Kick-off: low-price robot vacuum cleaner for hard floors

We want a small robot vacuum cleaner to sell to retailers, who put their own name on it. Their customers live in flats with tile, laminate or vinyl. They want the daily dust and hair gone and won't set up an app. The machine sweeps, sucks and wipes in one pass. This is the cheap end of the market, so cost settles every close call. Plan for 200,000 a year.

What it must do:
- Pass under furniture: no more than 75 mm high and 260 mm across the body.
- Weigh no more than 700 g.
- Sweep a path of at least 250 mm and wipe at least 110 mm of it.
- Travel at 0.15 to 0.25 m/s, slow enough not to hurt furniture, and get away from walls and chair legs unaided.
- Give 500 Pa of suction with the inlet shut.
- Hold 50 g of dust, in at least 80 ml.
- Run 1.5 h on a charge. Recharge within 8 h from any 5 V, 500 mA USB supply, through our stock lead with its 3.5 x 1.35 mm barrel plug.
- Start and stop from one control on top. No remote and no docking station.
- Survive hair wound round anything that turns near the floor.
- Let the user empty it and change worn or dirty cleaning parts by hand, and the battery with a screwdriver.
- Let a retailer choose the colour of the top and of the control without new moulds.
- Meet IEC 60335-2-2, and IEC 62133 for the battery.

We make small household appliances. We have a toolroom, presses, moulding machines, a paint line, board assembly and hand assembly lines. Around us are the usual suppliers of castings, turned and sintered parts, springs, rubber, textiles, motors, cells and packaging.

# The design

Two targets pull against each other. The machine has to find its own way out of corners, and it has to be cheap. I settle the drive first, then fit the air path under 75 mm.

**Turning away from a wall without sensing it**

The usual answer is two driven wheels, each with its own motor and gearbox, plus a moving bumper, switches and reversing electronics. At 200,000 a year that means 200,000 extra motors and gear trains, only to turn round.

Instead I put both wheels on one short axle in a carrier that can swivel endlessly about an upright shaft. The shaft comes down through the carrier and drives the axle through a crown wheel. While the robot rolls, the carrier holds its heading. When the body is blocked, the drive torque swings the carrier until the wheels can roll again. The motor never reverses, so one MOSFET can switch it together with the blower.

The torques decide whether this works. The tyres are 20 mm across, so 1 N of pull takes 10 mN m at the axle. The crown wheel has 24 teeth to the pinion's 12, so the carrier feels 20 mN m. Two shoes on the carrier press on the gearbox at a radius of 15 mm. With 2.8 N on the front and a friction of 0.2 they hold 2.8 x 15 x 0.2 = 8 mN m, and the grip left in the tyres must supply the rest. I estimate that the heading holds up to about 1 N, and that rolling with the mop takes 0.7 N. That margin is thin and is the first thing to test.

At 8,000 rpm from a 130-size motor, the speed range asks for a ratio between 34 and 56. A crown stage of 10 to 24, three spur stages of 10 to 32 and the step-up of 24 to 12 at the axle give 39.3. That is 204 rpm and 0.21 m/s. At the motor, 1 N of pull is 10 / 39.3 = 0.25 mN m and the brushes add under 0.1, so about 0.5 with gear losses. The motor takes 1.5 W; if half of that reaches the shaft, it gives 0.9 mN m. At the swing I expect 22 mN m in the 2 mm main shaft, a shear stress of 16 x 22 / (π x 2³) = 14 MPa.

Module 0.5 keeps the three spur stages at 10.5 mm between centres. In each mesh acetal runs on nylon, so no gear meshes with its own material. The gearbox halves are acetal. The upright turning shafts run directly in them, except for the foot of the main shaft, which runs in the carrier's nylon neck.

**Sweeping wider than the body**

Two side brushes stand 77 mm either side of the centre line, with tufts that reach about 62 mm from their axes. They sweep 2 x (77 + 62) = 278 mm and turn opposite ways, inward at the front. Each brush axis is 74.5 mm from its driving pulley. Gears at 10.5 mm centres would need a chain of about seven meshes a side. A 1.2 mm round rubber belt does it in one span and also serves as a clutch: it slips at about 8 mN m, while a brush needs 1 to 2. Hair that jams a brush therefore loads the gears no further than that. The hub clicks on a split hexagon from below, and a post under the deck backs the pulley, so the user can change a brush on the closed robot.

**Bin and blower under 75 mm**

The bin's deep part is 37.5 mm high. A flat-bottomed bin of that depth on top of the blower would reach 41.9 + 37.5 = 79 mm, already over the limit. So the bin is stepped: deep at the front, where the dust falls, and shallow behind, where the filter lies over the blower. It holds about 100 ml below the lip of its throat. The rim ends at 60 mm and the button at 67.5 mm.

The impeller is 54 mm across. At 10,000 rpm its tips would run at 28 m/s, and ½ x 1.2 x 28² gives about 470 Pa, the right order but short of 500 Pa. So the blower has a motor for 11,000 rpm: ½ x 1.2 x 31² gives about 580 Pa, still unproven. The power rises from 2.2 W to 2.2 x 1.1³ = 2.9 W. That is 0.8 A, or 1.0 A with a full cell, so the blower's resettable fuse holds 1.1 A. It holds less when warm, so its rating has to be worked out for the heat inside the shell. I count on 2 l/s. The throat narrows to 50 x 6 mm, where the air makes about 7 m/s, enough to lift grit into the bin. A lip round the slot comes down to 3.8 mm over the floor. A soft scraper stands behind the slot, 0.8 mm off the floor before the robot settles. Clamped from within, it could be changed only by opening the shells, so it pushes into the base from below. A shoulder stops it under the base, and a soft head 2.6 mm wide holds it above a slot of 1.6 mm. Foam rings at throat and blower inlet are squeezed from 4 to 2.7 mm, and two tabs latch the bin down against them.

The mop is a flat cloth on two hook patches. The battery door's recess begins 62.2 mm from the centre line, so I make the cloth 124 mm wide and the door opens with the cloth on. Two ribs press it between and behind the patches, which avoids a sprung plate. Two plain rollers carry the rear.

**One cell, one touch**

The drive motor takes 1.5 W and the blower 2.9 W. For 1.5 h that is 6.6 Wh. A cell of 1,500 mAh would hold only 5.55 Wh, so I use an 18650 of 2,000 mAh, 7.4 Wh at 3.7 V. It comes with a 4 A protection board and a thermistor, and charges at about 0.3 A, only from 0 to 45 °C. Its bay is on the right, closed by a tongue and one screw; the control board is on the left.

The lid must come off to reach the bin, so a switch in it would need a wire or a plunger. I use a touch electrode instead: a foil under the closed roof of the button, met by a coil spring that stays in the deck. The lid lifts away without wires. The lid, the button and its bright plate are separate pieces, so each can change colour. The raised square button and the channels in the rim are styling.

**Moulds and the line**

At this volume nearly everything is injection moulded: ABS for shell, base, bin and lid, nylon for the carrier and polypropylene for brush hubs and rollers. Main walls are 1.5 to 1.7 mm with draft. The openings of the base are shut off in the line of draw. The upper shell needs slides for the exhaust slots and the charging port. Shafts are cut from 2 mm wire; the knurls where they are pressed in aren't in the model yet. Foam, filter, patches and cloth are die-cut.

The gearbox is built first, with the carrier fitted before the cover so that it holds the main shaft upright. The base then takes rollers, scraper, brush pulleys, gearbox, belts and blower. The leads run in clips on the floor. Behind its last clip each has at least 160 mm of slack, so it can be plugged in with the shell lying open beside the base. Four connector series prevent a wrong plug. Six screws close the shells; cell, bin, lid, cloth and brushes go on last.

**Against the targets**

- Height 67.5 mm (limit 75); body 234 mm long over the rubbing band and 230 mm wide (limit 260): met.
- Mass: I budgeted 530 g, and the pieces add up to nearer 600 g by estimate. Met against 700 g, though over my own budget.
- Sweeping 278 mm (250 asked), and wiping 121 mm (110 asked) over the outer edges of the patches that press the cloth: met.
- Speed 0.21 m/s at 3.7 V: met there. In proportion to the voltage it runs from 0.18 m/s at 3.1 V to 0.24 m/s at 4.2 V, so the upper limit is to be tested with a full cell.
- Getting away from walls and chair legs: to be tested, with the friction of shoes and tyres.
- Suction of 500 Pa: ½ x 1.2 x 31² gives about 580 Pa at 11,000 rpm and 3.7 V; to be tested. At 3.1 V it is 580 x (3.1 / 3.7)² = 410 Pa, a miss. The blower needs a faster motor or a wider impeller, and a larger cell to feed it for 1.5 h, unless the buyer, still to be asked, wants 500 Pa only from a fuller cell.
- Dust, 50 g in about 100 ml (80 asked): met.
- Run time: 7.4 / 4.4 = 1.7 h on paper with a new cell. To be tested.
- Charging: 2 Ah at 0.3 A is 6.7 h plus the tail, under 500 mA, through the stock plug. That leaves 1.3 h for the tail and for a charger that gives a little less than 0.3 A: to be timed.
- One control on top, no remote, no dock: met in the layout. Starting and stopping by touch is to be tested once the controller's firmware is written.
- Hair: to be tested. The belts protect the brush drive. If hair locks wheels and carrier together, the gears see the motor's stall torque until the stall cut-out acts or a resettable fuse trips, and the cut-out's firmware is still to be written. At 1.5 A instead of 0.4 A that is roughly 0.9 x 1.5 / 0.4 = 3.4 mN m, or 3.4 x 78.6 / 8 = 33 N on the main gear's teeth before losses. Their strength must be worked out before release.
- Emptying by hand, battery by screwdriver: met. Changing cleaning parts by hand: met for brushes, cloth and the filter with its grid. The scraper pulls out and pushes in from below. Its head laps the edges of its slot by (2.6 - 1.6) / 2 = 0.5 mm on each side; how firmly that holds has to be tested.
- Colours: met, with lid and button moulded separately.
- Both standards: to be tested. Cost: not costed.

Two weaknesses stay open. A 1 mm step asks about 2.8 x 0.484 = 1.4 N of the front wheels, so the robot turns away from it as from a wall. A firmer hold at the shoes must be worked out, and the buyer has yet to say whether it must cross such steps. And the spur stages' contact ratio of 1.4 falls to 1.1 with all play taken up, so the tolerances of teeth and centres must be settled before the moulds are cut.

It also doesn't sense drops, so stairs must be closed off, and a gate left open lets it fall on someone below. That I don't accept: it needs drop sensors all round, since the swung carrier can also drive it sideways or backwards. They must keep both motors off at an edge, at some cost, and their places and the stopping distance have to be tested.

The model that follows still lacks the drop sensors. They hold up its release, because they keep people from harm.

design.py (build123d, millimetres) builds the pieces and their assembly, and ends with product, the parts list, where each made piece names the folder of its shop programs. Its other words: bodies: what moves as one, the first standing still; joins: how the copies of a body hold; joints: a tree, each at 0 in the pose drawn; after: joints that move first; holds_by: the pair that keeps a setting, or hand, or load; stops: copies that meet at the end of a range; couples: gears, screws, belts and cables; followers: pushed along until they touch; rolls: how it runs on the floor; springs: their two ends; cables: drawn only; order: each copy with the way it comes from, and how far; show: about six seconds of the product at work; comes_out: pulls right out; along: threaded on before the wire is fixed; bends: pressed aside as the other moves; in_place: wound, tied or threaded where it sits; limbs: a latch, tab or flap that bends as part of its piece; yearly: how many are made in a year; spec: the ratings, loads, sizes and flows of such a product; turn: leaves its place by turning; drives: what moves each axis; tools: tool points with their payload. Part 1 of 3:

FILE: design.py
"""Sweeping robot: bump-and-go swivel drive, two side brushes, blower and mop. Front is +y."""

from functools import cache
from math import acos, atan2, cos, degrees, dist, pi, radians, sin, sqrt, tan

from build123d import *


# ---- Moulding and fastening
WALL, THIN, RIB = 1.7, 1.5, 1.0
DRAFT, BORE_DRAFT, SHUT_OFF = 1.0, 0.6, 3.5  # the last where the halves of a mould shut on each other
BLEND = 0.8  # inside corners: half a wall
SHAFT, RUN_BORE, GEAR_BORE, PRESS_BORE = 2.0, 2.2, 2.1, 1.94
BOSS, PILOT, CLEAR = 5.5, 2.1, 2.9  # for 2.6 mm tapping screws
SMALL_BOSS, SMALL_PILOT, SMALL_CLEAR = 4.4, 1.6, 2.3  # for 2 mm tapping screws

# ---- Upper shell
BODY_R, EDGE_Z, RIM_Z = 115, 13, 60
SHOULDER = (112.7, 58.5)  # radius and height where the wall meets the rim's bevel
CROWN_IN, CROWN_OUT = 108.5, 111.5
RIM_FOOT, RIM_COVE = (103, 56), (106.1, 57.5)  # foot and middle of the rim's hollow inner slope
SEAT_R, DECK_Z = 102.7, 54
DECK_UNDER = DECK_Z - WALL
CHANNEL_W, CHANNEL_DEPTH, CHANNEL_BLEND = 11.5, 2, 0.5
BAND_OUT, BAND_TOP, BAND_KNEE, BAND_END = 4, 22.5, 16.5, 13  # rubbing band; its end in degrees from the side
NOTCH_R, NOTCH_OUT, NOTCH_Z, NOTCH_LEAN = 26, 104.3, 50, 7  # the finger notch; radius and height of its foot, and the lean of its wall
VENT_W, VENT_H, VENT_STEP, VENT_ROWS = 11.5, 3.2, 8.25, ((43, 6), (37, 5), (31, 6), (25, 5))  # step in degrees; height and count of a row
TOWER_R, TOWER_Z = 101, 36  # six shell screws
HOOK_ANGLES, HOOK_W, CATCH_Z = (50, 130, 225, 315), 6.4, 44.6  # uneven, so that the lid fits one way only
HOOK_BITE, HOOK_TIP_Z = 0.9, CATCH_Z - 3.6
TOUCH_GUIDES, TOUCH_WIRE_Z = ((-54, 55), (-26, 55)), 49  # they keep the touch wire above the belt

# ---- Lid and touch button
LID_R, LID_Z, LID_BEVEL, SKIRT_Z = 101.7, 58.5, 1.6, 55.5
LID_RING_R, GRIP_W, GRIP_RISE = 95, 26, 0.9  # ring under the lid; relief of its skirt at the notch
BUTTON_Y, SEAT_HALF, SEAT_DEPTH = 38, 25, 1.2
TURRET_HALF, TURRET_STEP_Z, TURRET_Z = 22.2, 63.5, 67.5
PLATE_HALF, PLATE_T = 19.4, 0.5
ROOF_Z, FOIL_HALF, FOIL_T = TURRET_Z - PLATE_T - THIN, 19, 0.2  # the electrode under the turret's roof
PEG_PITCH, PEG_D, STAKE_D, STAKE_H, STAKE_SINK = 22, 2.4, 4, 0.6, 0.4  # heat-staked pegs
SPRING_Y, SPRING_D, SPRING_WIRE, SPRING_Z, SPRING_FREE = 54, 5, 0.35, 47, 22.5
SPRING_L = ROOF_Z - FOIL_T - SPRING_Z

# ---- Base
BASE_Z, BASE_R, FLAT_R, LIP_Z = 6, 112.9, 104, 16
FLOOR_Z = BASE_Z + WALL
SWIVEL, SWIVEL_D = (0, 72), 37
SLOT_Y, SLOT_W, SLOT_H, FUNNEL, COLLAR_Z = 37, 53, 9, 1.5, 13.3  # the slot narrows by FUNNEL all round
NOZZLE_Z, SPRUE_PAD = 3.8, 6  # the lip round the slot leaves this gap to the floor
SCRAPER_Y, SCRAPER_W, SCRAPER_T, SCRAPER_GAP = 28, 55, 1.2, 0.8  # the gap before the robot settles on its tyres
BAY, BAY_W, BAY_L, BAY_Z = (77.5, -1), 28, 74, 26.5
BAY_FRONT = BAY[1] + BAY_L / 2
DOOR_SCREW, TONGUE_X, TONGUE_W = (BAY[0] + 2, BAY[1] - BAY_L / 2 - 6), BAY[0] - 7, 8
DOOR_SINK = 1.8  # the screw's head lies within the door
CELL_D, CELL_L, CELL_X, CELL_Y = 18.6, 68, BAY[0] + 4.2, BAY_FRONT - 0.8
LEAD_X, LEAD_Y, LEAD_WINDOW = BAY[0] - 10.3, BAY_FRONT - 9, (6.6, 11)  # where the cell's lead leaves the bay
CELL_PLUG = (6, 24, 10)
ROLLER_X, ROLLER_Y, ROLLER_D, ROLLER_W, ROLLER_PIN = 62, -54, 22, 7, 20
CLIP_X, CLIP_W, CLIP_TOP = 8.4, 3, 17.5
PATCH_X, PATCH_Y, PATCH_SIDE, PATCH_T, PATCH_SINK = 48, -20, 25, 1.8, 0.5
PATCH_Z = BASE_Z + PATCH_SINK - PATCH_T
MOP_W, MOP_TAIL_W, MOP_FRONT, MOP_KNEE, MOP_BACK, MOP_T = 124, 70, -6, -34, -78, 5
MOP_RIBS = ((66, PATCH_Y), (76, -56))  # length and place of the ribs that press the cloth down
CELL_WIRE_Y, DRIVE_WIRE_Y, BLOWER_WIRE_Y, WIRE_Z, LOOP_X = 9, 22, -28, FLOOR_Z + 1.5, -72  # the leads' slack begins at LOOP_X
WIRE_CLIPS = ((40, CELL_WIRE_Y, 0), (-40, CELL_WIRE_Y, 0), (LOOP_X, CELL_WIRE_Y, 0), (0, 99, 0), (-46, 57, 90), (LOOP_X, DRIVE_WIRE_Y, 0), (LOOP_X, BLOWER_WIRE_Y, 0))
WIRE_CLIP_W, WIRE_CLIP_L, WIRE_CLIP_Z = 3, 7.6, FLOOR_Z + 4.4

# ---- Side brushes
BRUSH_X, BRUSH_Y, BRUSH_TURNS = 77, 58, (63, -21)
SHORT_STEP, LONG_STEP = 40, 23  # both brushes are alike: two fans of three tufts, opposite one another
TUFT_L = {"Short tuft": 22, "Lead tuft": 27, "Middle tuft": 38, "Long tuft": 48}  # trimmed lengths outside the hub
TUFTS = [*zip(("Short tuft", "Short tuft", "Lead tuft"), (-SHORT_STEP, 0, SHORT_STEP)), *zip(("Middle tuft", "Long tuft", "Long tuft"), (180 - LONG_STEP, 180, 180 + LONG_STEP))]
TUFT_W, TUFT_T, TUFT_SWEEP, STRANDS = 11.5, 1.9, 20, 7  # width and thickness at the tip; degrees by which the bristles are swept
HUB_R, HUB_Z, HUB_T, RECESS_Z = 14, 2.2, 5, 13.5
TUFT_D, TUFT_Z, TUFT_DEPTH, TUFT_DIP = 2.5, 4.2, 5, 9  # they dip into the floor, which bends them up
STEM_D, HEX_AF, HEX_L, PRONG_GAP, PRONG_BARB = 5.8, 4, 7, 2, 0.5
BELT_D, BELT_Z, SMALL_GROOVE, LARGE_GROOVE = 1.2, 39.3, 8, 19
STEM_TOP, WEB_Z, HEX_Z, PULLEY_FLOAT = BELT_Z - 2, BELT_Z + 0.8, RECESS_Z - 0.9, 0.3

# ---- Gearbox and swivel
MODULE, PRESSURE, SHIFT, BACKLASH = 0.5, radians(20), 0.3, 0.05
PINION, WHEEL, CROWN, AXLE_PINION, TOP_GEAR = 10, 32, 24, 12, 24
CENTRES = MODULE * (PINION + WHEEL) / 2
CROWN_R, CROWN_BAND = MODULE * CROWN / 2, 1.1
CASE_Z, SPLIT_Z, CASE_HALF, CASE_FRONT = 21.5, 33, 25.4, 107.4
CASE_FLOOR, CASE_TOP = CASE_Z + THIN, SPLIT_Z + THIN
CASE_EARS = ((-22, 59), (22, 59), (-31, 84), (31, 84))
CASE_SCREWS = ((-13, 66), (13, 66), (17, 84))
MOTOR_X, MOTOR_Y, MOTOR_D, MOTOR_FLATS, MOTOR_L, MOTOR_SHAFT = -1.5, 98, 20, 15, 25, 9.5  # 130-size can
PINION_L = 4
FIRST = (MOTOR_X - MOTOR_SHAFT + PINION_L / 2 - CROWN_R - 0.5, MOTOR_Y)
THIRD = (-MODULE * TOP_GEAR / 2, SWIVEL[1] + sqrt(CENTRES**2 - (MODULE * TOP_GEAR / 2) ** 2))
IDLER = (-THIRD[0], THIRD[1])
FIRST_Z, SECOND_Z, THIRD_Z, MAIN_Z, TOP_GEAR_Z = 23.7, 23.7, 26.3, 29.4, 35.2  # undersides
MAIN_TOP = MAIN_Z + 2.8
FACE, NECK_D, NECK_Z = 2.2, 6, 25.6
TYRE_D, TYRE_W, RIM_D, TRACK, TYRE_KEYS = 20, 5, 13, 25.6, 6
AXLE_Z = TYRE_D / 2
GEAR_PIN_L, GEAR_PIN_Z, PIN_BOSS, FIRST_BOSS = 14, 20.3, 4.4, 3.7  # the first gear's boss is slim, so that the second gear's teeth pass it
AXLE_L, MAIN_SHAFT_L, PULLEY_SHAFT_L, IDLER_PIN_L, MAIN_SHAFT_Z = 31, 25, 20, 10.5, 12
CARRIER_W, CARRIER_L, CARRIER_Z, CARRIER_SCREW_Y = 19.2, 19.2, 16.6, 12.4
SHOE_R, SHOE_W = 15, 15  # the carrier's two thrust shoes
GUARD_D, GUARD_Z = 34, 4.4

# ---- Blower
BLOWER, SCROLL_Z, SCROLL_TOP = (0, -32), 26.7, 36.9
SCROLL_START, SCROLL_END, DUCT_W, DUCT_L = 29, 35, 30, 74
BLOWER_EARS = ((29, 23), (-29, 27), (-33.5, -32), (20.5, -29.5))
IMPELLER_R, BLADES, INLET_D = 27, 14, 28
FAN_MOTOR_D, FAN_MOTOR_L, FAN_MOTOR_SHAFT, FAN_MOTOR_HOLES = 24.4, 18, 9, 16  # 320-size can

# ---- Dust bin
BIN_W, BIN_L, BIN_Y, BIN_CORNER = 110, 106, -5, 10
BIN_Z, SHELF_Z, BIN_TOP, STEP_Y = 16, 41.9, 53.5, 6.5
THROAT_Z, GRID_H, FILTER_T = 46, 4.5, 1
BAFFLE_Y, BAFFLE_W, BAFFLE_Z = 20, 64, 45
FOAM_T, FOAM_W, FOAM_GAP = 4, 4, BIN_Z - COLLAR_Z  # both seals are squeezed by a third
TAB_Y, TAB_W, TAB_X, TAB_BARB = 26, 10, BIN_W / 2 + 2.2, 0.75  # catches that keep the bin in its well
CLASP_Y, CLASP_W, CLASP_TIP_Z, LUG_W, LUG_OUT, LUG_Z = 10, 12.6, 42, 6, 1, 44.5  # clasps that keep the cover on the bin
POCKET, POCKET_Y = (2 * (TAB_X + 19), 38), 20  # finger pockets beside both
LEDGE_Z = SHELF_Z - 0.5 - WALL
GRID_W, GRID_L, GRID_Y = BIN_W - 4.4, 62, -24.7
GRID_PEGS, GRID_PEG_D, GRID_PEG_H = ((-GRID_W / 4, GRID_L / 6), (GRID_W / 4, GRID_L / 6)), 3, 2.8

# ---- Control board, on the left
BOARD_AT, BOARD_Z = (-84, -28), 46
BOARD_W, BOARD_L, BOARD_T = 44, 44, 1.6
BOARD_OUTLINE = ((-BOARD_W / 2, -BOARD_L / 2), (14, -BOARD_L / 2), (BOARD_W / 2, -3), (BOARD_W / 2, BOARD_L / 2), (-BOARD_W / 2, BOARD_L / 2))  # one corner follows the wall
BOARD_HOLES = ((11, 18), (6, -18), (-18, 18), (-18, -18))
JACK_AT, JACK_AXIS, JACK_LEGS = (24.3, 6), 3.5, ((-10.2, 0), (-5.8, 0), (-8, 2.6))  # mouth; height of its axis over the board; legs of pin, sleeve and break contact
LAMP_AT = (18.4, 14.5)
# Each lead has a JST series of its own, so that no plug fits another's socket: width, length, height, height when mated
VH, XH, PH, ZH = (8.5, 11.8, 9.4, 16.5), (5.8, 7.4, 7, 9.8), (4.5, 5.9, 6, 8), (3.5, 4.5, 4.5, 5.6)
VH_PITCH, VH_ROW = 3.96, 0.55  # the cell socket's three posts, and their row's offset from its middle
SOCKETS = {"cell": ((-6, -16), 90, VH), "blower": ((-17.5, -7), 0, XH), "drive": ((-18, 8), 0, PH), "touch": ((-3, 18.5), 90, ZH)}  # place, turn, series
PINS = {"cell": (3, VH_PITCH), "blower": (2, 2.5), "drive": (2, 2), "touch": (2, 1.5)}  # count and pitch
BOARD_PLACE = Pos(*BOARD_AT, BOARD_Z) * Rot(0, 180, 0)  # parts hang down, x points outward

UP = (Align.CENTER, Align.CENTER, Align.MIN)
CUT = Mode.SUBTRACT


# ======== Shared features


def polar(r, angle, centre=(0, 0)):
    return centre[0] + r * cos(radians(angle)), centre[1] + r * sin(radians(angle))


def at(centre, z=0, turn=0):
    return Pos(*centre, z) * Rot(0, 0, turn)


def bearing(a, b):
    return degrees(atan2(b[1] - a[1], b[0] - a[0]))


def profile(*points, plane=Plane.XZ):
    """A closed outline through (radius, height) points."""
    with BuildSketch(plane) as sketch:
        with BuildLine():
            Polyline(*points, close=True)
        make_face()
    return sketch.sketch


def turned(*points, arc=360):
    with BuildPart() as body:
        revolve(profile(*points), axis=Axis.Z, revolution_arc=arc)
    return body.part


def oblong(w, l, corner=0, at=(0, 0)):
    with BuildSketch() as sketch:
        with Locations(at):
            RectangleRounded(w, l, corner) if corner else Rectangle(w, l)
    return sketch.sketch


def round_outline(d):
    with BuildSketch() as sketch:
        Circle(d / 2)
    return sketch.sketch


def tapered(sketch, root_z, tip_z, angle=DRAFT, tip_r=0):
    """A drafted prism that has the sketch's size at root_z and narrows toward tip_z, where its edges may be rounded."""
    pull = Plane((0, 0, root_z), z_dir=(0, 0, tip_z - root_z))
    with BuildPart() as body:
        extrude(Pos(0, 0, root_z) * sketch, amount=abs(tip_z - root_z), dir=pull.z_dir)
        draft([face for face in body.faces() if abs(face.normal_at().Z) < 0.5], pull, angle)
        if tip_r:
            fillet(level(body, tip_z).edges(), tip_r)
    return body.part


def level(body, z):
    """The largest flat face at height z."""
    return body.faces().filter_by(Plane.XY).filter_by_position(Axis.Z, z - 0.01, z + 0.01).sort_by(SortBy.AREA)[-1]


def roots(body, z):
    """The edges in which walls and bosses stand on that face."""
    return [edge for outline in level(body, z).inner_wires() for edge in outline.edges()]


def post(d, root_z, tip_z, angle=DRAFT, mode=Mode.ADD):
    """A boss or a cored hole, d across at its tip."""
    height = abs(tip_z - root_z)
    with Locations(Plane((0, 0, root_z), z_dir=(0, 0, tip_z - root_z))):
        Cone(d / 2 + height * tan(radians(angle)), d / 2, height, align=UP, mode=mode)


def disc(d, z0, z1, mode=Mode.ADD):
    with Locations((0, 0, z0)):
        Cylinder(d / 2, z1 - z0, align=UP, mode=mode)


def block(w, l, z0, z1, at=(0, 0), mode=Mode.ADD):
    with Locations((*at, z0)):
        Box(w, l, z1 - z0, align=UP, mode=mode)


def pilot(d, mouth_z, end_z):
    """A cored hole for a tapping screw, with a lead-in."""
    way, depth = (1 if end_z > mouth_z else -1), abs(end_z - mouth_z)
    end_r = d / 2 - (depth > 3) * depth * tan(radians(BORE_DRAFT))
    add(turned((0, mouth_z - way), (d / 2 + 0.3, mouth_z - way), (d / 2 + 0.3, mouth_z), (d / 2, mouth_z + way * 0.4), (end_r, end_z), (0, end_z)), mode=CUT)


def squircle(half, at=(0, 0)):
    """The button's outline: a square with bowed sides and round corners."""
    side_r, corner_r = half + 34, half - 7
    with BuildSketch() as sketch:
        for k in range(4):
            with Locations(polar(side_r - half, 90 * k, at)):
                Circle(side_r, mode=Mode.INTERSECT if k else Mode.ADD)
        corners = sketch.vertices().sort_by_distance((*at, 0))[-4:]
        fillet(corners, corner_r)
    return sketch.sketch


# ======== Upper shell


def wall_r(z):
    """Radius of the shell's outer wall at height z."""
    return BODY_R + (SHOULDER[0] - BODY_R) * (z - EDGE_Z) / (SHOULDER[1] - EDGE_Z)


@cache
def shell_room():
    crown_under = RIM_Z - WALL
    return turned((0, EDGE_Z - 1), (wall_r(EDGE_Z - 1) - WALL, EDGE_Z - 1), (wall_r(crown_under - 0.5) - WALL, crown_under - 0.5), (CROWN_OUT - 1, crown_under),
                  (CROWN_IN + 1, crown_under), (RIM_COVE[0] + 1, RIM_COVE[1] - 1.4), (RIM_FOOT[0] + WALL, RIM_FOOT[1] - 1.3), (SEAT_R + WALL, DECK_UNDER), (0, DECK_UNDER))


def bin_body(grow, top_z, bottom_z, floor=True):
    """The dust bin's stepped shape, grown all round: deep in front, shallow over the blower. The well for it has no floor."""
    flare = 2 * (grow + (top_z - BIN_TOP) * tan(radians(DRAFT)))
    step_y, shelf_z = STEP_Y - grow, SHELF_Z - grow
    with BuildPart() as body:
        add(tapered(oblong(BIN_W + flare, BIN_L + flare, BIN_CORNER + flare / 2, (0, BIN_Y)), top_z, bottom_z))
        with BuildSketch(Plane.YZ) as step:
            Polygon((step_y, shelf_z), (-BIN_L, shelf_z), (-BIN_L, 0), (step_y + shelf_z * tan(radians(DRAFT)), 0), align=None)
            if grow >= 0:
                fillet(step.vertices().group_by(Axis.Y)[-1].sort_by(Axis.X)[-1], BLEND)
        extrude(amount=BIN_W, both=True, mode=CUT)
        sides = body.edges().filter_by_position(Axis.Z, bottom_z + 1, shelf_z + 0.01).filter_by_position(Axis.Y, -BIN_L, step_y + 1)
        corners = [edge for edge in sides if abs(edge.center().X) > 1 or edge.center().Y < -BIN_L / 2]
        fillet(corners + (level(body, bottom_z).edges() if floor else []), BLEND + THIN + grow)
    return body.part


def rubbing_band():
    """The band low on the front half, bevelled above and at its ends, and cored from below."""
    with BuildPart() as band:
        add(turned((BODY_R - 1, EDGE_Z), (BODY_R + BAND_OUT, EDGE_Z), (BODY_R + BAND_OUT - 0.15, BAND_KNEE), (wall_r(BAND_TOP), BAND_TOP), (BODY_R - 1.4, BAND_TOP), arc=180))
        for side in (1, -1):
            corners = [(BODY_R, BAND_END, EDGE_Z), (wall_r(BAND_TOP), BAND_END + 3.5, BAND_TOP), (BODY_R + BAND_OUT, BAND_END + 5, EDGE_Z)]
            a, b, c = (Vector(side * polar(r, angle)[0], polar(r, angle)[1], z) for r, angle, z in corners)
            split(bisect_by=Plane(a, z_dir=(b - a).cross(c - a) * side), keep=Keep.TOP)
    return band.part


def band_core():
    """The hollow under the band, with a round root"""
    with BuildPart() as core:
        with BuildSketch(Plane.XZ) as section:
            Polygon((BODY_R + 0.1, EDGE_Z - 1), (BODY_R + BAND_OUT - WALL, EDGE_Z - 1), (BODY_R + BAND_OUT - WALL - 0.2, BAND_KNEE - 0.5), (BODY_R + 0.2, BAND_KNEE + 2.4), align=None)
            fillet(section.vertices().sort_by(Axis.Y)[-1], BLEND - 0.2)
        revolve(axis=Axis.Z, revolution_arc=180)
    return core.part


def finger_notch(grow):
    """A narrow crescent at the foot of the rim's slope behind the lid; its floor runs on under the lid's edge."""
    inner_r, floor_z = LID_RING_R + 2.8 - grow, NOTCH_Z - grow
    with BuildPart() as notch:
        with Locations(Pos(0, -NOTCH_OUT, NOTCH_Z) * Rot(NOTCH_LEAN, 0, 0) * Pos(0, NOTCH_R)):
            Cylinder(NOTCH_R + grow, 40)
        add(turned((inner_r, floor_z), (BODY_R + 5, floor_z), (BODY_R + 5, RIM_Z + 1), (inner_r - 0.4, RIM_Z + 1)), mode=Mode.INTERSECT)
    return notch.part


def hook_zone(width, root_z, tip_z):
    return tapered(oblong(12, width, at=(LID_R, 0)), root_z, tip_z, SHUT_OFF)


def hook_window():
    return hook_zone(HOOK_W + 1.6, DECK_Z + 1, CATCH_Z - 1) & turned((LID_R - 3.7, DECK_Z + 1), (LID_R - 3, CATCH_Z - 1), (LID_R + 0.3, CATCH_Z - 1), (LID_R + 0.3, CATCH_Z), (SEAT_R - 0.1, DECK_Z), (SEAT_R - 0.1, DECK_Z + 1))


def tab_windows():
    with BuildPart() as windows:
        with GridLocations(2 * (TAB_X + 0.2) - 3, 1, 2, 1):
            add(tapered(oblong(3, TAB_W + 1, at=(0, TAB_Y)), LEDGE_Z + WALL + 0.5, LEDGE_Z - 3))
    return windows.part


def vent_places():
    return [(wall_r(z) * sin(radians(VENT_STEP * (k - (count - 1) / 2))), z) for z, count in VENT_ROWS for k in range(count)]


def port_places():
    """Holes for the charging plug and the lamp: place on the board, height over it, diameter."""
    return [(JACK_AT[1], JACK_AXIS, 9.5), (LAMP_AT[1], 2, 3)]


def make_upper_shell():
    with BuildPart() as shell:
        with BuildSketch(Plane.XZ) as section:
            with BuildLine():
                Polyline(RIM_FOOT, (SEAT_R, DECK_Z), (0, DECK_Z), (0, EDGE_Z), (BODY_R, EDGE_Z), SHOULDER, (CROWN_OUT, RIM_Z), (CROWN_IN, RIM_Z))
                ThreePointArc((CROWN_IN, RIM_Z), RIM_COVE, RIM_FOOT)
            make_face()
            fillet([v for v in section.vertices() if v.Y > RIM_FOOT[1] + 1], 0.8)
        revolve(axis=Axis.Z)
        add(shell_room() - finger_notch(WALL), mode=CUT)
        add(finger_notch(0), mode=CUT)

        # rubbing band
        add(rubbing_band() - shell_room())
        add(band_core() & tapered(oblong(4 * BODY_R, 2 * BODY_R, at=(0, BODY_R + 39.5)), EDGE_Z - 1, BAND_TOP, 2), mode=CUT)

        # a channel down each side, backed from within
        floor_r, floor_z = SHOULDER[0] - CHANNEL_DEPTH, RIM_Z - CHANNEL_DEPTH
        backing = turned((SEAT_R + 1, DECK_UNDER), (RIM_FOOT[0] + 2.2, DECK_UNDER), (floor_r - WALL, floor_z - 2.6), (BODY_R - CHANNEL_DEPTH - WALL, EDGE_Z), (BODY_R - 1, EDGE_Z),
                         (CROWN_OUT + 0.3, RIM_Z - 1.2), (CROWN_IN + 0.3, RIM_Z - 1), (SEAT_R + 1, RIM_FOOT[1] - 0.5))
        add(backing & tapered(oblong(3 * BODY_R, CHANNEL_W + 2 * WALL), RIM_Z, EDGE_Z - 1))
        skin = turned((SEAT_R - 1, DECK_Z), (RIM_FOOT[0] + 1, DECK_Z), (CROWN_IN + 0.5, floor_z), (floor_r, floor_z), (BODY_R - CHANNEL_DEPTH, EDGE_Z), (BODY_R - CHANNEL_DEPTH, EDGE_Z - 1),
                      (BODY_R + 2, EDGE_Z - 1), (BODY_R + 2, RIM_Z + 1), (SEAT_R - 1, RIM_Z + 1))
        add(skin & tapered(oblong(3 * BODY_R, CHANNEL_W), RIM_Z + 1, EDGE_Z - 1), mode=CUT)
        lips = [edge for edge in shell.edges() if abs(edge.center().Y) < CHANNEL_W and edge.geom_type == GeomType.LINE and edge.center().Z > RIM_Z - 0.01]
        fillet(lips, CHANNEL_BLEND)  # the blend runs on down the wall and the rim's slope

        # exhaust slots
        with BuildSketch(Plane.XZ.offset(BODY_R - 14)):
            with Locations(vent_places()):
                SlotOverall(VENT_W, VENT_H)
        extrude(amount=16, mode=CUT)

        # well for the bin, with finger pockets, windows for its catches and the blower's opening
        add(bin_body(0.5 + WALL, DECK_Z - 0.5, BIN_Z + 1, floor=False))
        add(tapered(oblong(POCKET[0] + 2 * WALL, POCKET[1] + 2 * WALL, 7 + WALL, (0, POCKET_Y)), DECK_Z - 0.5, LEDGE_Z, tip_r=BLEND + WALL))
        with Locations(brush_centres()):  # these posts hold the brush pulleys down while a brush is pushed on
            post(7.4, DECK_Z - 0.5, WEB_Z + PULLEY_FLOAT, BORE_DRAFT)
        fillet(roots(shell, DECK_UNDER), BLEND)
        add(tapered(oblong(*POCKET, 7, (0, POCKET_Y)), DECK_Z + 1, LEDGE_Z + WALL, tip_r=BLEND), mode=CUT)
        add(tab_windows(), mode=CUT)
        with Locations((0, SPRING_Y)):
            post(SPRING_D + 3.8, DECK_Z - 0.5, SPRING_Z - THIN)
            post(SPRING_D + 0.4, DECK_Z + 1, SPRING_Z, mode=CUT)
            with Locations((-1.4, 0)):
                disc(2.2, SPRING_Z - 2, SPRING_Z + 1, CUT)
        add(bin_body(0.5, DECK_Z + 1, BIN_Z, floor=False), mode=CUT)
        with Locations(BLOWER):
            disc(INLET_D + 13, SHELF_Z - 3, SHELF_Z, CUT)

        # a ring that centres the lid, and catches for its hooks
        r = LID_RING_R + 0.75
        add(turned((r, DECK_Z - 0.5), (r + 0.05, DECK_Z + 1.5), (r + 0.55, DECK_Z + 2.2), (r + 1.15, DECK_Z + 2.2), (r + 1.25, DECK_Z - 0.5)))
        catch = hook_zone(HOOK_W + 4, DECK_Z - 0.5, CATCH_Z) & turned((LID_R + 0.3, CATCH_Z), (LID_R + 2, CATCH_Z), (SEAT_R + 1.5, DECK_Z - 0.5), (LID_R + 0.1, DECK_Z - 0.5), (LID_R + 0.1, DECK_UNDER))
        with Locations([Rot(0, 0, a) for a in HOOK_ANGLES]):
            add(catch)
            add(hook_window(), mode=CUT)

        # cores of the brush posts, and guides for the touch wire
        with Locations(brush_centres()):
            post(5, WEB_Z, DECK_UNDER, BORE_DRAFT, CUT)
        with Locations(TOUCH_GUIDES):
            with GridLocations(1, 3.2, 1, 2):
                post(2, DECK_Z - 0.5, TOUCH_WIRE_Z - 2.5, BORE_DRAFT)

        # bosses for the shell screws and the board, and the charging port
        with PolarLocations(TOWER_R, 6):
            post(BOSS, DECK_Z - 0.5, TOWER_Z)
            pilot(PILOT, TOWER_Z, DECK_UNDER - 0.5)
        with Locations([(BOARD_PLACE * Pos(x, y)).position - (0, 0, BOARD_Z) for x, y in BOARD_HOLES]):
            post(SMALL_BOSS, DECK_Z - 0.5, BOARD_Z)
            pilot(SMALL_PILOT, BOARD_Z, DECK_UNDER)
        for y, height, d in port_places():
            with Locations(BOARD_PLACE * Pos(BOARD_W / 2 + 5, y, BOARD_T + height) * Rot(0, 90, 0)):
                Cylinder(d / 2, 12, mode=CUT)
    return shell.part


# ======== Lid and button


def skirt_relief():
    """Room for a fingernail under the lid's edge, over the notch."""
    return tapered(oblong(GRIP_W, 8, at=(0, 1 - LID_R)), SKIRT_Z, SKIRT_Z + GRIP_RISE, 45)


def make_lid():
    under, seat_z = LID_Z - WALL, LID_Z - SEAT_DEPTH
    with BuildPart() as lid:
        add(turned((0, under), (LID_R - THIN, under), (LID_R - THIN + 0.05, SKIRT_Z), (LID_R + 0.02, SKIRT_Z), (LID_R, LID_Z - LID_BEVEL), (LID_R - LID_BEVEL, LID_Z), (0, LID_Z)))
        add(skirt_relief(), mode=CUT)

        # ring that stands on the deck, and ribs that clear the bin
        ring_r, rib_z = LID_RING_R, BIN_TOP + THIN + 0.3
        add(turned((ring_r - 0.6, under), (ring_r - 0.5, DECK_Z), (ring_r + 0.5, DECK_Z), (ring_r + 0.6, under)))
        with BuildSketch(Plane.XY.offset(rib_z)):
            with GridLocations(66, 1, 2, 1):
                Rectangle(RIB, 2 * ring_r)
            with Locations((0, -50), (0, -20), (0, 10), (0, 68)):
                Rectangle(2 * ring_r, RIB)
            Circle(ring_r, mode=Mode.INTERSECT)
        extrude(amount=under - rib_z)

        # bevelled seat of the button
        add(tapered(squircle(SEAT_HALF + 0.5, (0, BUTTON_Y)), under, seat_z - THIN, 45))
        add(tapered(squircle(SEAT_HALF, (0, BUTTON_Y)), LID_Z, seat_z, 58), mode=CUT)
        with Locations((0, BUTTON_Y)):
            with GridLocations(PEG_PITCH, PEG_PITCH, 2, 2):
                pilot(PEG_D + 0.15, seat_z, seat_z - THIN)
                disc(STAKE_D + 0.6, seat_z - THIN, seat_z - THIN + STAKE_SINK, CUT)
        with Locations((0, SPRING_Y)):
            disc(SPRING_D + 4, DECK_Z, LID_Z, CUT)

        # four snap hooks, ramped at 45 degrees so that about 13 N at the notch lifts the lid
        barb_r, barb_z = LID_R + 0.3 + HOOK_BITE, CATCH_Z - HOOK_BITE
        hook = hook_zone(HOOK_W, under, HOOK_TIP_Z - 0.4) & turned((LID_R - 1.25, under), (LID_R - 0.95, HOOK_TIP_Z), (LID_R - 0.1, HOOK_TIP_Z), (barb_r, barb_z - 0.45), (barb_r, barb_z),
                                                                   (LID_R + 0.15, CATCH_Z + 0.15), (LID_R + 0.02, SKIRT_Z), (LID_R - 0.3, under))
        with Locations([Rot(0, 0, a) for a in HOOK_ANGLES]):
            add(hook)
    return lid.part


def make_turret(staked=True):
    seat_z = LID_Z - SEAT_DEPTH
    head_z = seat_z - THIN + STAKE_SINK
    head_d = STAKE_D if staked else PEG_D
    with BuildPart() as turret:
        add(tapered(squircle(TURRET_HALF), seat_z, TURRET_STEP_Z, 6))
        add(tapered(squircle(TURRET_HALF - 1), TURRET_STEP_Z, TURRET_Z, 3))
        fillet(turret.edges().group_by(Axis.Z)[-1], 1.1)
        add(tapered(squircle(PLATE_HALF + 0.15), TURRET_Z, TURRET_Z - PLATE_T, 3), mode=CUT)
        add(tapered(squircle(TURRET_HALF - THIN), seat_z, ROOF_Z, 7, 0.5), mode=CUT)
        with GridLocations(PEG_PITCH, PEG_PITCH, 2, 2):  # pegs
            post(PEG_D + 1, ROOF_Z, seat_z)
            disc(PEG_D, head_z, seat_z)
            disc(head_d, head_z - STAKE_H * (STAKE_D / head_d) ** 2, head_z)
        fillet(roots(turret, ROOF_Z), BLEND / 2)
    return turret.part


def make_touch_plate():
    with BuildPart() as plate:
        extrude(squircle(PLATE_HALF), amount=PLATE_T)
    return plate.part


def make_touch_foil():
    """The electrode. It senses through the turret's closed roof, so no finger or spark reaches the circuit"""
    with BuildPart() as foil:
        extrude(squircle(FOIL_HALF), amount=FOIL_T)
        with GridLocations(PEG_PITCH, PEG_PITCH, 2, 2):
            disc(PEG_D + 2.4, 0, FOIL_T, CUT)
    return foil.part


def make_touch_spring():
    with BuildPart() as spring:
        disc(SPRING_D, 0, SPRING_L)
        disc(SPRING_D - 2 * SPRING_WIRE, 0, SPRING_L, CUT)
    return spring.part


# ======== Base and what it carries


def hood(width, r, root_z, edge_r=0):
    """A round-topped pocket for a roller, about its axle."""
    axle_z = ROLLER_D / 2
    with BuildPart() as body:
        with BuildSketch(Plane.YZ):
            with BuildLine():
                (y, z), foot = polar(r, 2, (0, axle_z)), r + (axle_z + 0.5 - root_z) * tan(radians(2))
                ThreePointArc((y, z), (0, axle_z + r), (-y, z))
                Polyline((-y, z), (-foot, root_z), (foot, root_z), (y, z))
            make_face()
        extrude(amount=width, both=True)
        add(tapered(oblong(width, 4 * r), root_z, axle_z + r + 1), mode=Mode.INTERSECT)
        if edge_r:
            fillet([edge for edge in body.edges() if abs(edge.center().X) > 1 and edge.center().Z > root_z + 1], edge_r)
    return body.part


def clip_fingers():
    """Two barbed fingers that hang from the roof of a clip and keep a roller's pin."""
    z = ROLLER_D / 2
    with BuildPart() as fingers:
        with PolarLocations(0, 2):
            add(extrude(profile((1.2, CLIP_TOP), (1.1, z - 0.55), (0.7, z - 1), (0.7, z - 1.3), (1.25, z - 2.6), (2.1, z - 2.6), (2.25, CLIP_TOP), plane=Plane.YZ), amount=CLIP_W, both=True, mode=Mode.PRIVATE))
        add(tapered(oblong(CLIP_W, 6), CLIP_TOP, z - 2.6, SHUT_OFF), mode=Mode.INTERSECT)
    return fingers.part


def clip_window():
    """The way of the core that forms the barbs from above."""
    with BuildPart() as window:
        block(CLIP_W, 2.4, CLIP_TOP, CLIP_TOP + THIN)
    return window.part


def door_outline(gap):
    with BuildSketch() as sketch:
        with Locations((BAY[0], BAY[1] - gap / 2)):
            RectangleRounded(BAY_W + 2.6 - 2 * gap, BAY_L + 2.6 - 3 * gap, 2 - gap)
        with Locations((DOOR_SCREW[0], DOOR_SCREW[1] + 3)):
            SlotCenterToCenter(6, 8 - 2 * gap, rotation=90)
    return sketch.sketch


def slot_outline(grow=0):
    return oblong(SLOT_W + 2 * grow, SLOT_H + 2 * grow, 3 + grow, (0, SLOT_Y))


def wire_clip_room():
    """The room under a wire clip, and the window below it. The wires run along x and click in under the lip."""
    half, lip_z, roof_z = WIRE_CLIP_L / 2, FLOOR_Z + 1, WIRE_CLIP_Z - 1.2
    section = profile((1.2 - half, BASE_Z - 1), (half, BASE_Z - 1), (half - 0.1, lip_z), (half - 1.2, lip_z), (half - 1.3, roof_z), (1.3 - half, roof_z), plane=Plane.YZ)
    return extrude(section, amount=WIRE_CLIP_W, both=True, mode=Mode.PRIVATE) & tapered(oblong(WIRE_CLIP_W + 1, 2 * WIRE_CLIP_L), BASE_Z - 1, WIRE_CLIP_Z, SHUT_OFF)


def wire_clip_places():
    return [at((x, y), turn=turn) for x, y, turn in WIRE_CLIPS]


def collar_notch():
    """It takes the boss under the second gear's pin."""
    return at(SECOND, turn=bearing(SWIVEL, SECOND)) * tapered(oblong(8, PIN_BOSS + 1), CASE_Z + 1, GEAR_PIN_Z - 1.5)


def brush_centres():
    return [(side * BRUSH_X, BRUSH_Y) for side in (1, -1)]


def roller_centres():
    return [(side * ROLLER_X, ROLLER_Y) for side in (1, -1)]


def blower_posts():
    return [(BLOWER[0] + x, BLOWER[1] + y) for x, y in BLOWER_EARS]


def footed(d, top_z, angle, top_r=0, floor_z=FLOOR_Z):
    """A round tower, d across at its top, that stands on a floor in a fillet."""
    foot_z, buried_z = floor_z - 0.05, floor_z - 1.2
    foot_r = d / 2 + (top_z - foot_z) * tan(radians(angle))
    with BuildPart() as tower:
        with BuildSketch(Plane.XZ) as section:
            Polygon((0, buried_z), (foot_r + 1, buried_z), (foot_r + 1, foot_z), (foot_r, foot_z), (d / 2, top_z), (0, top_z), align=None)
            fillet(section.vertices().sort_by_distance((foot_r, foot_z, 0))[0], BLEND)
            if top_r:
                fillet(section.vertices().sort_by_distance((d / 2, top_z, 0))[0], top_r)
        revolve(axis=Axis.Z)
    return tower.part


def make_base():
    sunk, ledge_z = FLOOR_Z - 0.5, BASE_Z + THIN
    with BuildPart() as base:
        with BuildSketch(Plane.XZ):
            with BuildLine():
                Polyline((FLAT_R, BASE_Z), (0, BASE_Z), (0, FLOOR_Z), (FLAT_R, FLOOR_Z))
                TangentArc((FLAT_R, FLOOR_Z), (BASE_R - WALL - 0.05, EDGE_Z), tangent=(1, 0))
                Polyline((BASE_R - WALL - 0.05, EDGE_Z), (BASE_R - WALL + 0.05, LIP_Z), (BASE_R - 0.5, LIP_Z), (BASE_R - 0.1, LIP_Z - 0.8), (BASE_R, EDGE_Z))
                TangentArc((FLAT_R, BASE_Z), (BASE_R, EDGE_Z), tangent=(1, 0))
            make_face()
        revolve(axis=Axis.Z)
        within = turned((0, sunk), (FLAT_R, sunk), (FLAT_R + 3.5, FLOOR_Z), (BASE_R - 3, BASE_Z + 3.3), (BASE_R - 1.5, BASE_Z + 5.3), (BASE_R - 0.9, EDGE_Z), (BASE_R - 0.9, LIP_Z), (0, LIP_Z))

        # what stands on the floor: swivel collar, suction collar, the gearbox's posts and the rollers' hoods
        with Locations(SWIVEL):
            post(SWIVEL_D + 2 * THIN - 0.3, sunk, CASE_Z)
        add(tapered(slot_outline(WALL), sunk, COLLAR_Z))
        with Locations(CASE_EARS):
            post(BOSS, sunk, CASE_Z)
        with Locations(roller_centres()):
            add(hood(ROLLER_W + 2.2 + 2 * THIN, ROLLER_D / 2 + 1.3 + THIN, sunk, BLEND + THIN))
            add(tapered(oblong(ROLLER_PIN + 5, 9.8, 1), sunk, CLIP_TOP + THIN))
        fillet(roots(base, FLOOR_Z), BLEND - 0.2)

        with GridLocations(2 * BASE_R, 1, 2, 1):  # notches that key the shell's channels
            block(6, CHANNEL_W + 2.4, EDGE_Z, LIP_Z + 1, mode=CUT)
        rib = (tapered(oblong(12, RIB + 0.3, at=(BASE_R - 4, 0)), BASE_Z, LIP_Z - 1) & within) - turned((0, 0), (FLAT_R, 0), (FLAT_R, sunk), (BASE_R - 2.4, LIP_Z), (0, LIP_Z))
        with Locations([Rot(0, 0, a) for a in range(15, 360, 15) if a % 60 and a not in (30, 45, 135, 150)]):
            add(rib)

        # towers for the shell screws
        with PolarLocations(TOWER_R, 6):
            add(footed(8.8, TOWER_Z + 1.5, BORE_DRAFT))
            post(5.6, BASE_Z - 1, TOWER_Z - WALL, BORE_DRAFT, CUT)
            post(BOSS + 0.3, TOWER_Z + 2, TOWER_Z, 8, CUT)
            disc(CLEAR, TOWER_Z - 2, TOWER_Z + 1, CUT)

        # brush recesses, each with a tall bearing boss
        for centre in brush_centres():
            add(Pos(centre) * footed(2 * (HUB_R + 0.6 + WALL), RECESS_Z + WALL, 2, BLEND) & within)
        with Locations(brush_centres()):
            add(footed(STEM_D + 3.6, STEM_TOP - 0.1, BORE_DRAFT, floor_z=RECESS_Z + WALL))
            add(tapered(round_outline(2 * HUB_R + 1.8), BASE_Z - 1, RECESS_Z, 2, BLEND), mode=CUT)
            post(STEM_D + 0.25, STEM_TOP, RECESS_Z, BORE_DRAFT, CUT)

        # the swivel's opening and the gearbox's pilot holes
        with Locations(SWIVEL):
            post(SWIVEL_D - 0.3, BASE_Z - 1, CASE_Z + 1, BORE_DRAFT, CUT)
        add(collar_notch(), mode=CUT)
        with Locations(CASE_EARS):
            pilot(PILOT, CASE_Z, FLOOR_Z)

        # suction slot with its lip, and the scraper's slot
        add(tapered(slot_outline(THIN), BASE_Z, NOZZLE_Z, 4))
        add(tapered(slot_outline(), NOZZLE_Z, COLLAR_Z, degrees(atan2(FUNNEL, COLLAR_Z - NOZZLE_Z))), mode=CUT)
        post(SPRUE_PAD, BASE_Z, NOZZLE_Z, 20)
        post(SPRUE_PAD - 2, FLOOR_Z, BASE_Z, 30, CUT)
        block(SCRAPER_W + 0.4, SCRAPER_T + 0.4, BASE_Z, FLOOR_Z, (0, SCRAPER_Y), CUT)

        # blower posts with gussets
        with Locations(blower_posts()):
            post(BOSS, sunk, SCROLL_Z)
            with PolarLocations(0, 2, 45, 180):
                add(tapered(oblong(12, RIB + 0.5), sunk, SCROLL_Z - 4, BORE_DRAFT) & turned((0, sunk), (5.5, sunk), (2, SCROLL_Z - 4), (0, SCROLL_Z - 4)))
            pilot(PILOT, SCROLL_Z, FLOOR_Z + 2)

        # roller pockets with clips for the pins
        with Locations(roller_centres()):
            add(hood(ROLLER_W + 2.2, ROLLER_D / 2 + 1.3, BASE_Z - 1, BLEND), mode=CUT)
            add(hood(ROLLER_PIN, SHAFT / 2 + 0.03, BASE_Z - 1), mode=CUT)
            with PolarLocations(CLIP_X, 2):
                add(tapered(oblong(CLIP_W + 1.8, 7), BASE_Z - 1, CLIP_TOP, BORE_DRAFT), mode=CUT)
                add(clip_fingers())
                add(clip_window(), mode=CUT)

        # battery bay, with a ledge for the door and a window for its tongue
        add(tapered(oblong(BAY_W + 6, BAY_L + 6, 3.5, BAY), sunk, ledge_z + WALL))
        add(tapered(oblong(BAY_W + 2 * THIN, BAY_L + 2 * THIN, 1.5 + THIN, BAY), ledge_z, BAY_Z + THIN, tip_r=BLEND))
        with Locations(DOOR_SCREW):
            seat_z = ledge_z + DOOR_SINK
            add(tapered(oblong(11.2, 14, 5, (0, 1.4)), sunk, ledge_z + WALL))
            post(10.4, ledge_z + 1, seat_z + THIN)
            post(SMALL_BOSS, seat_z + 1, seat_z + 7)
            post(7.4, ledge_z, seat_z, mode=CUT)
            pilot(SMALL_PILOT, seat_z, seat_z + 5.5)
        add(tapered(oblong(BAY_W, BAY_L, 1.5, BAY), ledge_z, BAY_Z, tip_r=BLEND), mode=CUT)
        extrude(Pos(0, 0, BASE_Z) * door_outline(0), amount=THIN, mode=CUT)
        add(tapered(oblong(1.4, 40, at=(CELL_X - CELL_D / 2 - 0.9, BAY[1])), BAY_Z, BAY_Z - 12))
        add(tapered(oblong(9, 1.4, at=(BAY[0] + BAY_W / 2 - 3.7, CELL_Y - CELL_L - 1)), BAY_Z, BAY_Z - 13))
        block(TONGUE_W + 0.6, 3.2, BASE_Z, FLOOR_Z + 2.3, (TONGUE_X, BAY_FRONT + 0.6), CUT)
        block(TONGUE_W + 0.6, 3, FLOOR_Z, FLOOR_Z + 2.3, (TONGUE_X, BAY_FRONT + 2.7), CUT)
        block(*LEAD_WINDOW, BAY_Z - BLEND, BAY_Z + THIN, (LEAD_X, LEAD_Y), CUT)

        # seats of the hook patches, ribs that press the mop down, and wire clips
        with GridLocations(2 * PATCH_X, 1, 2, 1):
            add(tapered(oblong(PATCH_SIDE + 1, PATCH_SIDE + 1, 1.5, (0, PATCH_Y)), BASE_Z, BASE_Z + PATCH_SINK, 10), mode=CUT)
        for length, y in MOP_RIBS:
            add(tapered(oblong(length, THIN, 0.7, (0, y)), BASE_Z, PATCH_Z, 4))
        with Locations(wire_clip_places()):
            add(tapered(oblong(WIRE_CLIP_W, WIRE_CLIP_L - 0.2, at=(0, -0.1)), sunk, WIRE_CLIP_Z))
            add(wire_clip_room(), mode=CUT)
    return base.part


def make_battery_door():
    with BuildPart() as door:
        extrude(Pos(0, 0, BASE_Z) * door_outline(0.25), amount=THIN)
        y = BAY_FRONT
        tongue = [(y - 1, BASE_Z), (y + 1.6, BASE_Z), (y + 1.65, FLOOR_Z + 0.15), (y + 4.2, FLOOR_Z + 0.15), (y + 4.2, FLOOR_Z + 1), (y + 3.7, FLOOR_Z + 1.5), (y - 0.2, FLOOR_Z + 1.5), (y - 1, BASE_Z + THIN)]
        extrude(profile(*tongue, plane=Plane.YZ.offset(TONGUE_X)), amount=TONGUE_W / 2, both=True)
        with Locations(DOOR_SCREW):
            post(6.8, BASE_Z + THIN, BASE_Z + THIN + DOOR_SINK)
            post(4.2, BASE_Z, BASE_Z + DOOR_SINK, mode=CUT)
            disc(SMALL_CLEAR, BASE_Z, BASE_Z + THIN + DOOR_SINK, CUT)
    return door.part


def scraper_section():
    """The blade, a shoulder that stops it under the base, and a soft head that is pushed up through the slot and holds it."""
    half = SCRAPER_T / 2
    side = [(half, SCRAPER_GAP), (half, BASE_Z - 1.2), (half + 1.3, BASE_Z - 1), (half + 1.3, BASE_Z), (half, BASE_Z), (half, FLOOR_Z), (half + 0.7, FLOOR_Z), (half - 0.2, FLOOR_Z + 2)]
    return [*side, *[(-y, z) for y, z in side[::-1]]]


def make_scraper():
    with BuildPart() as scraper:
        extrude(profile(*scraper_section(), plane=Plane.YZ), amount=SCRAPER_W / 2, both=True)
    return scraper.part


def make_roller():
    r, half = ROLLER_D / 2, ROLLER_W / 2
    with BuildPart() as roller:
        with BuildSketch(Plane.XZ):
            with BuildLine():
                side = [(r - 0.7, half), (r - 2, half), (r - 2.1, 0.75), (2.5, 0.75), (2.4, half + 0.7), (RUN_BORE / 2 + 0.3, half + 0.7), (RUN_BORE / 2, half + 0.4)]
                Polyline(*side, *[(x, -z) for x, z in side[::-1]])
                ThreePointArc((r - 0.7, -half), (r, 0), (r - 0.7, half))
            make_face()
        revolve(axis=Axis.Z)
    return roller.part


def make_hook_patch():
    with BuildPart() as patch:
        extrude(oblong(PATCH_SIDE, PATCH_SIDE, 1), amount=PATCH_T)
    return patch.part


def mop_outline():
    """Wide under the patches, narrow between the rollers."""
    half = [(MOP_W / 2, MOP_FRONT), (MOP_W / 2, MOP_KNEE), (MOP_TAIL_W / 2, MOP_BACK)]
    with BuildSketch() as sketch:
        Polygon(*half[::-1], *[(-x, y) for x, y in half], align=None)
        for (x, y), r in zip(half, (4, 12, 18)):
            fillet([v for v in sketch.vertices() if abs(v.Y - y) < 0.01], r)
    return sketch.sketch


def make_mop_cloth():
    """It lies flat on the floor. Under the robot's weight, patches and ribs squeeze its pile by 0.5, so that it wipes with about 0.8 N over its whole width."""
    with BuildPart() as cloth:
        extrude(mop_outline(), amount=MOP_T)
    return cloth.part


# ======== Side brushes


def tuft_place(angle):
    """On the hub's rim, with x along the tuft."""
    return Rot(0, 0, angle) * Pos(HUB_R, 0, TUFT_Z) * Rot(0, TUFT_DIP, 0)


def hexagon(across_flats):
    with BuildSketch() as sketch:
        RegularPolygon(across_flats / 2, 6, major_radius=False)
    return sketch.sketch


def make_brush_hub(drilled=True):
    top = HUB_Z + HUB_T
    with BuildPart() as hub:
        add(turned((0, HUB_Z + 1.5), (6, HUB_Z + 1.5), (7, HUB_Z), (HUB_R - 0.6, HUB_Z), (HUB_R - 0.1, HUB_Z + 0.5), (HUB_R + 0.05, top + 3), (HUB_R - 1.3, top + 3), (HUB_R - 1.4, top),
                   (7, top), (6, top - 1.5), (4.2, top - 1.5), (4, HEX_Z), (0, HEX_Z)))
        add(tapered(hexagon(HEX_AF + 0.3), HEX_Z, HEX_Z - HEX_L, BORE_DRAFT), mode=CUT)
        add(turned((0, HEX_Z - 0.8), (HEX_AF / 2, HEX_Z - 0.8), (HEX_AF / 2 + 0.8, HEX_Z), (0, HEX_Z)), mode=CUT)
        post(6, HUB_Z, HEX_Z - HEX_L, mode=CUT)  # the ledge that the prongs catch
        if drilled:
            with Locations([tuft_place(a) * Rot(0, 90, 0) for name, a in TUFTS]):
                add(turned((0, 1), (TUFT_D / 2, 1), (TUFT_D / 2, -TUFT_DEPTH), (0, -TUFT_DEPTH - 0.3 * TUFT_D)), mode=CUT)
    return hub.part


def strands(width, thickness):
    """A flat bundle of bristles in section."""
    pitch, waist = (width - thickness) / (STRANDS - 1), 0.2 * thickness
    upper = [(pitch * (k - STRANDS / 2), waist) for k in range(1, STRANDS)]
    with BuildSketch(Plane.YZ) as section:
        with BuildLine():
            for side in (1, -1):
                for (a, h), (b, h) in zip(upper, upper[1:]):
                    ThreePointArc((side * a, side * h), (side * (a + b) / 2, side * min(thickness / 2, waist + 0.45 * pitch)), (side * b, side * h))
                ThreePointArc((side * upper[-1][0], side * waist), (side * width / 2, 0), (side * upper[-1][0], -side * waist))
        make_face()
    return section.sketch

def make_tuft(length):
    """Nylon bristles that splay from their anchored root, curve aside and lie down on the floor."""
    bend = min(length / 3, 9)
    knee = polar(bend, -TUFT_SWEEP / 2)
    tip = polar(length - bend, -TUFT_SWEEP, knee)
    knee_z = -bend * tan(radians(TUFT_DIP))
    level_out = Rot(0, -TUFT_DIP, 0)
    with BuildPart() as tuft:
        with Locations((0.5 - TUFT_DEPTH / 2, 0, 0)):
            Cylinder(TUFT_D / 2 + 0.045, TUFT_DEPTH + 0.8, rotation=(0, 90, 0))
        loft([Pos(0.6, 0, 0) * strands(TUFT_D - 0.2, 1.2),
              level_out * at(knee, knee_z, -TUFT_SWEEP) * strands(0.65 * TUFT_W, TUFT_T),
              level_out * at(tip, TUFT_T / 2 - TUFT_Z + 0.03, -TUFT_SWEEP) * strands(TUFT_W, TUFT_T)], ruled=True)
    return tuft.part


def groove(root_d, flange_d):
    """Half section of a belt groove, from below."""
    r, flange = root_d / 2, flange_d / 2
    return [(flange, BELT_Z - 1.2), (r, BELT_Z - 0.45), (r, BELT_Z + 0.45), (flange, BELT_Z + 1.2)]


def prong_slot():
    return tapered(oblong(2 * LARGE_GROOVE + 20, PRONG_GAP + 0.2), HUB_Z, HEX_Z - 0.6, BORE_DRAFT)


def make_brush_pulley():
    r, top, tip_z = LARGE_GROOVE / 2, BELT_Z + 2, HUB_Z + 1.5
    stem_r = STEM_D / 2 + (STEM_TOP - HEX_Z) * tan(radians(BORE_DRAFT))
    with BuildPart() as pulley:
        add(turned((0, HEX_Z), (STEM_D / 2, HEX_Z), (stem_r, STEM_TOP), (r + 1.3, STEM_TOP), *groove(LARGE_GROOVE, LARGE_GROOVE + 2.6), (r + 1.3, top), (r - 1.1, top), (r - 1.3, WEB_Z),
                   (1.7, WEB_Z), (1.3, HEX_Z + 1.8), (0, HEX_Z + 1.8)))
        with BuildSketch(Plane.XY.offset(STEM_TOP)):  # windows between four spokes
            Circle(r - 1.5)
            Circle(4.2, mode=CUT)
            with PolarLocations(0, 2, 0, 180):
                Rectangle(2 * r, 1.6, mode=CUT)
        extrude(amount=top - STEM_TOP, mode=CUT)

        # a hexagon drives the brush; its end is split into two barbed prongs
        add(tapered(hexagon(HEX_AF), HEX_Z, tip_z + 0.6, BORE_DRAFT))
        flat, barb_z = HEX_AF / 2 - 0.1, HEX_Z - HEX_L
        half = [(flat, barb_z + 0.05), (flat + 0.1 + PRONG_BARB, barb_z - 0.25), (flat + 0.1 + PRONG_BARB, barb_z - 0.55), (flat - 0.1, tip_z)]
        extrude(profile(*half, *[(-y, z) for y, z in half[::-1]], plane=Plane.YZ), amount=1, both=True)
        add(prong_slot(), mode=CUT)
    return pulley.part


def make_belt():
    """Round cord over both grooves; the small pulley is at the origin, the large one on +x."""
    span, small, large = dist(IDLER, (BRUSH_X, BRUSH_Y)), (SMALL_GROOVE + BELT_D) / 2, (LARGE_GROOVE + BELT_D) / 2
    wrap = degrees(acos((small - large) / span))
    with BuildPart() as belt:
        with BuildLine() as path:
            Line(polar(small, wrap), polar(large, wrap, (span, 0)))
            ThreePointArc(polar(large, wrap, (span, 0)), (span + large, 0), polar(large, -wrap, (span, 0)))
            Line(polar(large, -wrap, (span, 0)), polar(small, -wrap))
            ThreePointArc(polar(small, -wrap), (-small, 0), polar(small, wrap))
        with BuildSketch(Plane(path.line @ 0, z_dir=path.line % 0)):
            Circle(BELT_D / 2)
        sweep(path=path.line)
    return belt.part


# ======== Gears


def half_tooth(count, shift, r):
    """Half the angle of an involute tooth at radius r."""
    slope = acos(min(MODULE * count / 2 * cos(PRESSURE) / r, 1))
    return (pi / 2 + 2 * shift * tan(PRESSURE) - BACKLASH / MODULE) / count + tan(PRESSURE) - PRESSURE - tan(slope) + slope


def tip_r(count, shift):
    """Full-depth teeth: a 10 to 32 stage has a contact ratio of 1.4, and 1.1 with all its play taken up."""
    return MODULE * (count / 2 + shift + (0.95 if shift > 0 else 1))


@cache
def teeth(count, shift=0):
    """A spur gear's outline, with a tooth on +x."""
    root, tip = MODULE * (count / 2 - 1.25 + shift), tip_r(count, shift)
    start = max(root, MODULE * count / 2 * cos(PRESSURE))
    at = lambda r, k, side: polar(r, 360 * k / count + side * degrees(half_tooth(count, shift, r)))
    with BuildSketch() as sketch:
        with BuildLine():
            for k in range(count):
                for side in (-1, 1):
                    ThreePointArc(at(start, k, side), at((start + tip) / 2, k, side), at(tip, k, side))
                    if root < start:
                        Line(at(root, k, side), at(start, k, side))
                Line(at(tip, k, -1), at(tip, k, 1))
                Line(at(root, k, 1), at(root, k + 1, -1))
        make_face()
    return sketch.sketch


def spur(count, shift, z0, z1):
    extrude(Pos(0, 0, z0) * teeth(count, shift), amount=z1 - z0, dir=(0, 0, 1))


def crown_teeth(pinion, axis_z, way):
    """Face teeth for a pinion whose axis is at axis_z; they point up (way 1) or down, and a gap lies on +x. Gives the height of their root."""
    tip, root = MODULE * (pinion / 2 + SHIFT - 0.85), tip_r(pinion, SHIFT) + 0.15
    sections = []
    for r in (CROWN_R, CROWN_R + CROWN_BAND):
        rolling = r * pinion / CROWN
        slope = tan(acos(MODULE * pinion / 2 * cos(PRESSURE) / rolling))
        half = lambda depth: pi * r / CROWN - rolling * half_tooth(pinion, SHIFT, rolling) - BACKLASH + (depth - rolling) * slope
        corners = [(side * min(half(depth), pi * r / CROWN - 0.1), axis_z - way * depth) for side, depth in ((1, root), (1, tip), (-1, tip), (-1, root))]
        sections.append(profile(*corners, plane=Plane.YZ.offset(r)))
    with PolarLocations(0, CROWN, 180 / CROWN):
        add(loft(sections, ruled=True, mode=Mode.PRIVATE))
    return axis_z - way * root


def bore(d, z0, z1):
    """A shaft hole with a lead-in at both ends."""
    add(turned((0, z0), (d / 2 + 0.2, z0), (d / 2, z0 + 0.3), (d / 2, z1 - 0.3), (d / 2 + 0.2, z1), (0, z1)), mode=CUT)


def make_motor_pinion():
    with BuildPart() as gear:
        spur(PINION, SHIFT, 0, PINION_L)
        bore(PRESS_BORE, 0, PINION_L)
    return gear.part


def make_axle_pinion():
    with BuildPart() as gear:
        spur(AXLE_PINION, SHIFT, 0, 3.2)
        bore(PRESS_BORE, 0, 3.2)
    return gear.part


def make_first_gear():
    with BuildPart() as gear:
        root_z = crown_teeth(PINION, SPLIT_Z, 1)
        disc(2 * (CROWN_R + CROWN_BAND) + 0.3, root_z - 1.1, root_z)
        spur(PINION, SHIFT, FIRST_Z, root_z - 1.1)
        disc(4.2, root_z, SPLIT_Z - 1.2)
        bore(GEAR_BORE, FIRST_Z, SPLIT_Z - 1.2)
    return gear.part


def cluster(hole, height):
    with BuildPart() as gear:
        spur(WHEEL, -SHIFT, 0, FACE)
        spur(PINION, SHIFT, FACE, height)
        bore(hole, 0, height)
    return gear.part


def make_second_gear():
    return cluster(GEAR_BORE, THIRD_Z + FACE - SECOND_Z - 0.05)


def make_third_gear():
    return cluster(PRESS_BORE, SPLIT_Z - 0.25 - THIRD_Z)


def make_main_gear():
    with BuildPart() as gear:
        spur(WHEEL, -SHIFT, MAIN_Z, MAIN_TOP)
        post(3.6, MAIN_Z, NECK_Z + 0.25, BORE_DRAFT)
        bore(PRESS_BORE, NECK_Z + 0.25, MAIN_TOP)
    return gear.part


def make_crown_wheel():
    with BuildPart() as gear:
        root_z = crown_teeth(AXLE_PINION, AXLE_Z, -1)
        disc(2 * (CROWN_R + CROWN_BAND) + 0.3, root_z, root_z + 1.4)
        disc(5, MAIN_SHAFT_Z, CARRIER_Z - 0.25)
        bore(PRESS_BORE, MAIN_SHAFT_Z, CARRIER_Z - 0.25)
    return gear.part


def toothed_pulley(hole):
    flange, top = SMALL_GROOVE + 2.6, BELT_Z + 2
    with BuildPart() as pulley:
        spur(TOP_GEAR, 0, TOP_GEAR_Z, TOP_GEAR_Z + FACE)
        add(turned((0, TOP_GEAR_Z + FACE), (flange / 2, TOP_GEAR_Z + FACE), *groove(SMALL_GROOVE, flange), (flange / 2, top), (0, top)))
        add(turned((2.3, TOP_GEAR_Z), (4.3, TOP_GEAR_Z), (4.1, TOP_GEAR_Z + 1.4), (2.5, TOP_GEAR_Z + 1.4)), mode=CUT)
        bore(hole, TOP_GEAR_Z, top)
    return pulley.part


def make_drive_pulley():
    return toothed_pulley(PRESS_BORE)


def make_idler_pulley():
    return toothed_pulley(GEAR_BORE)
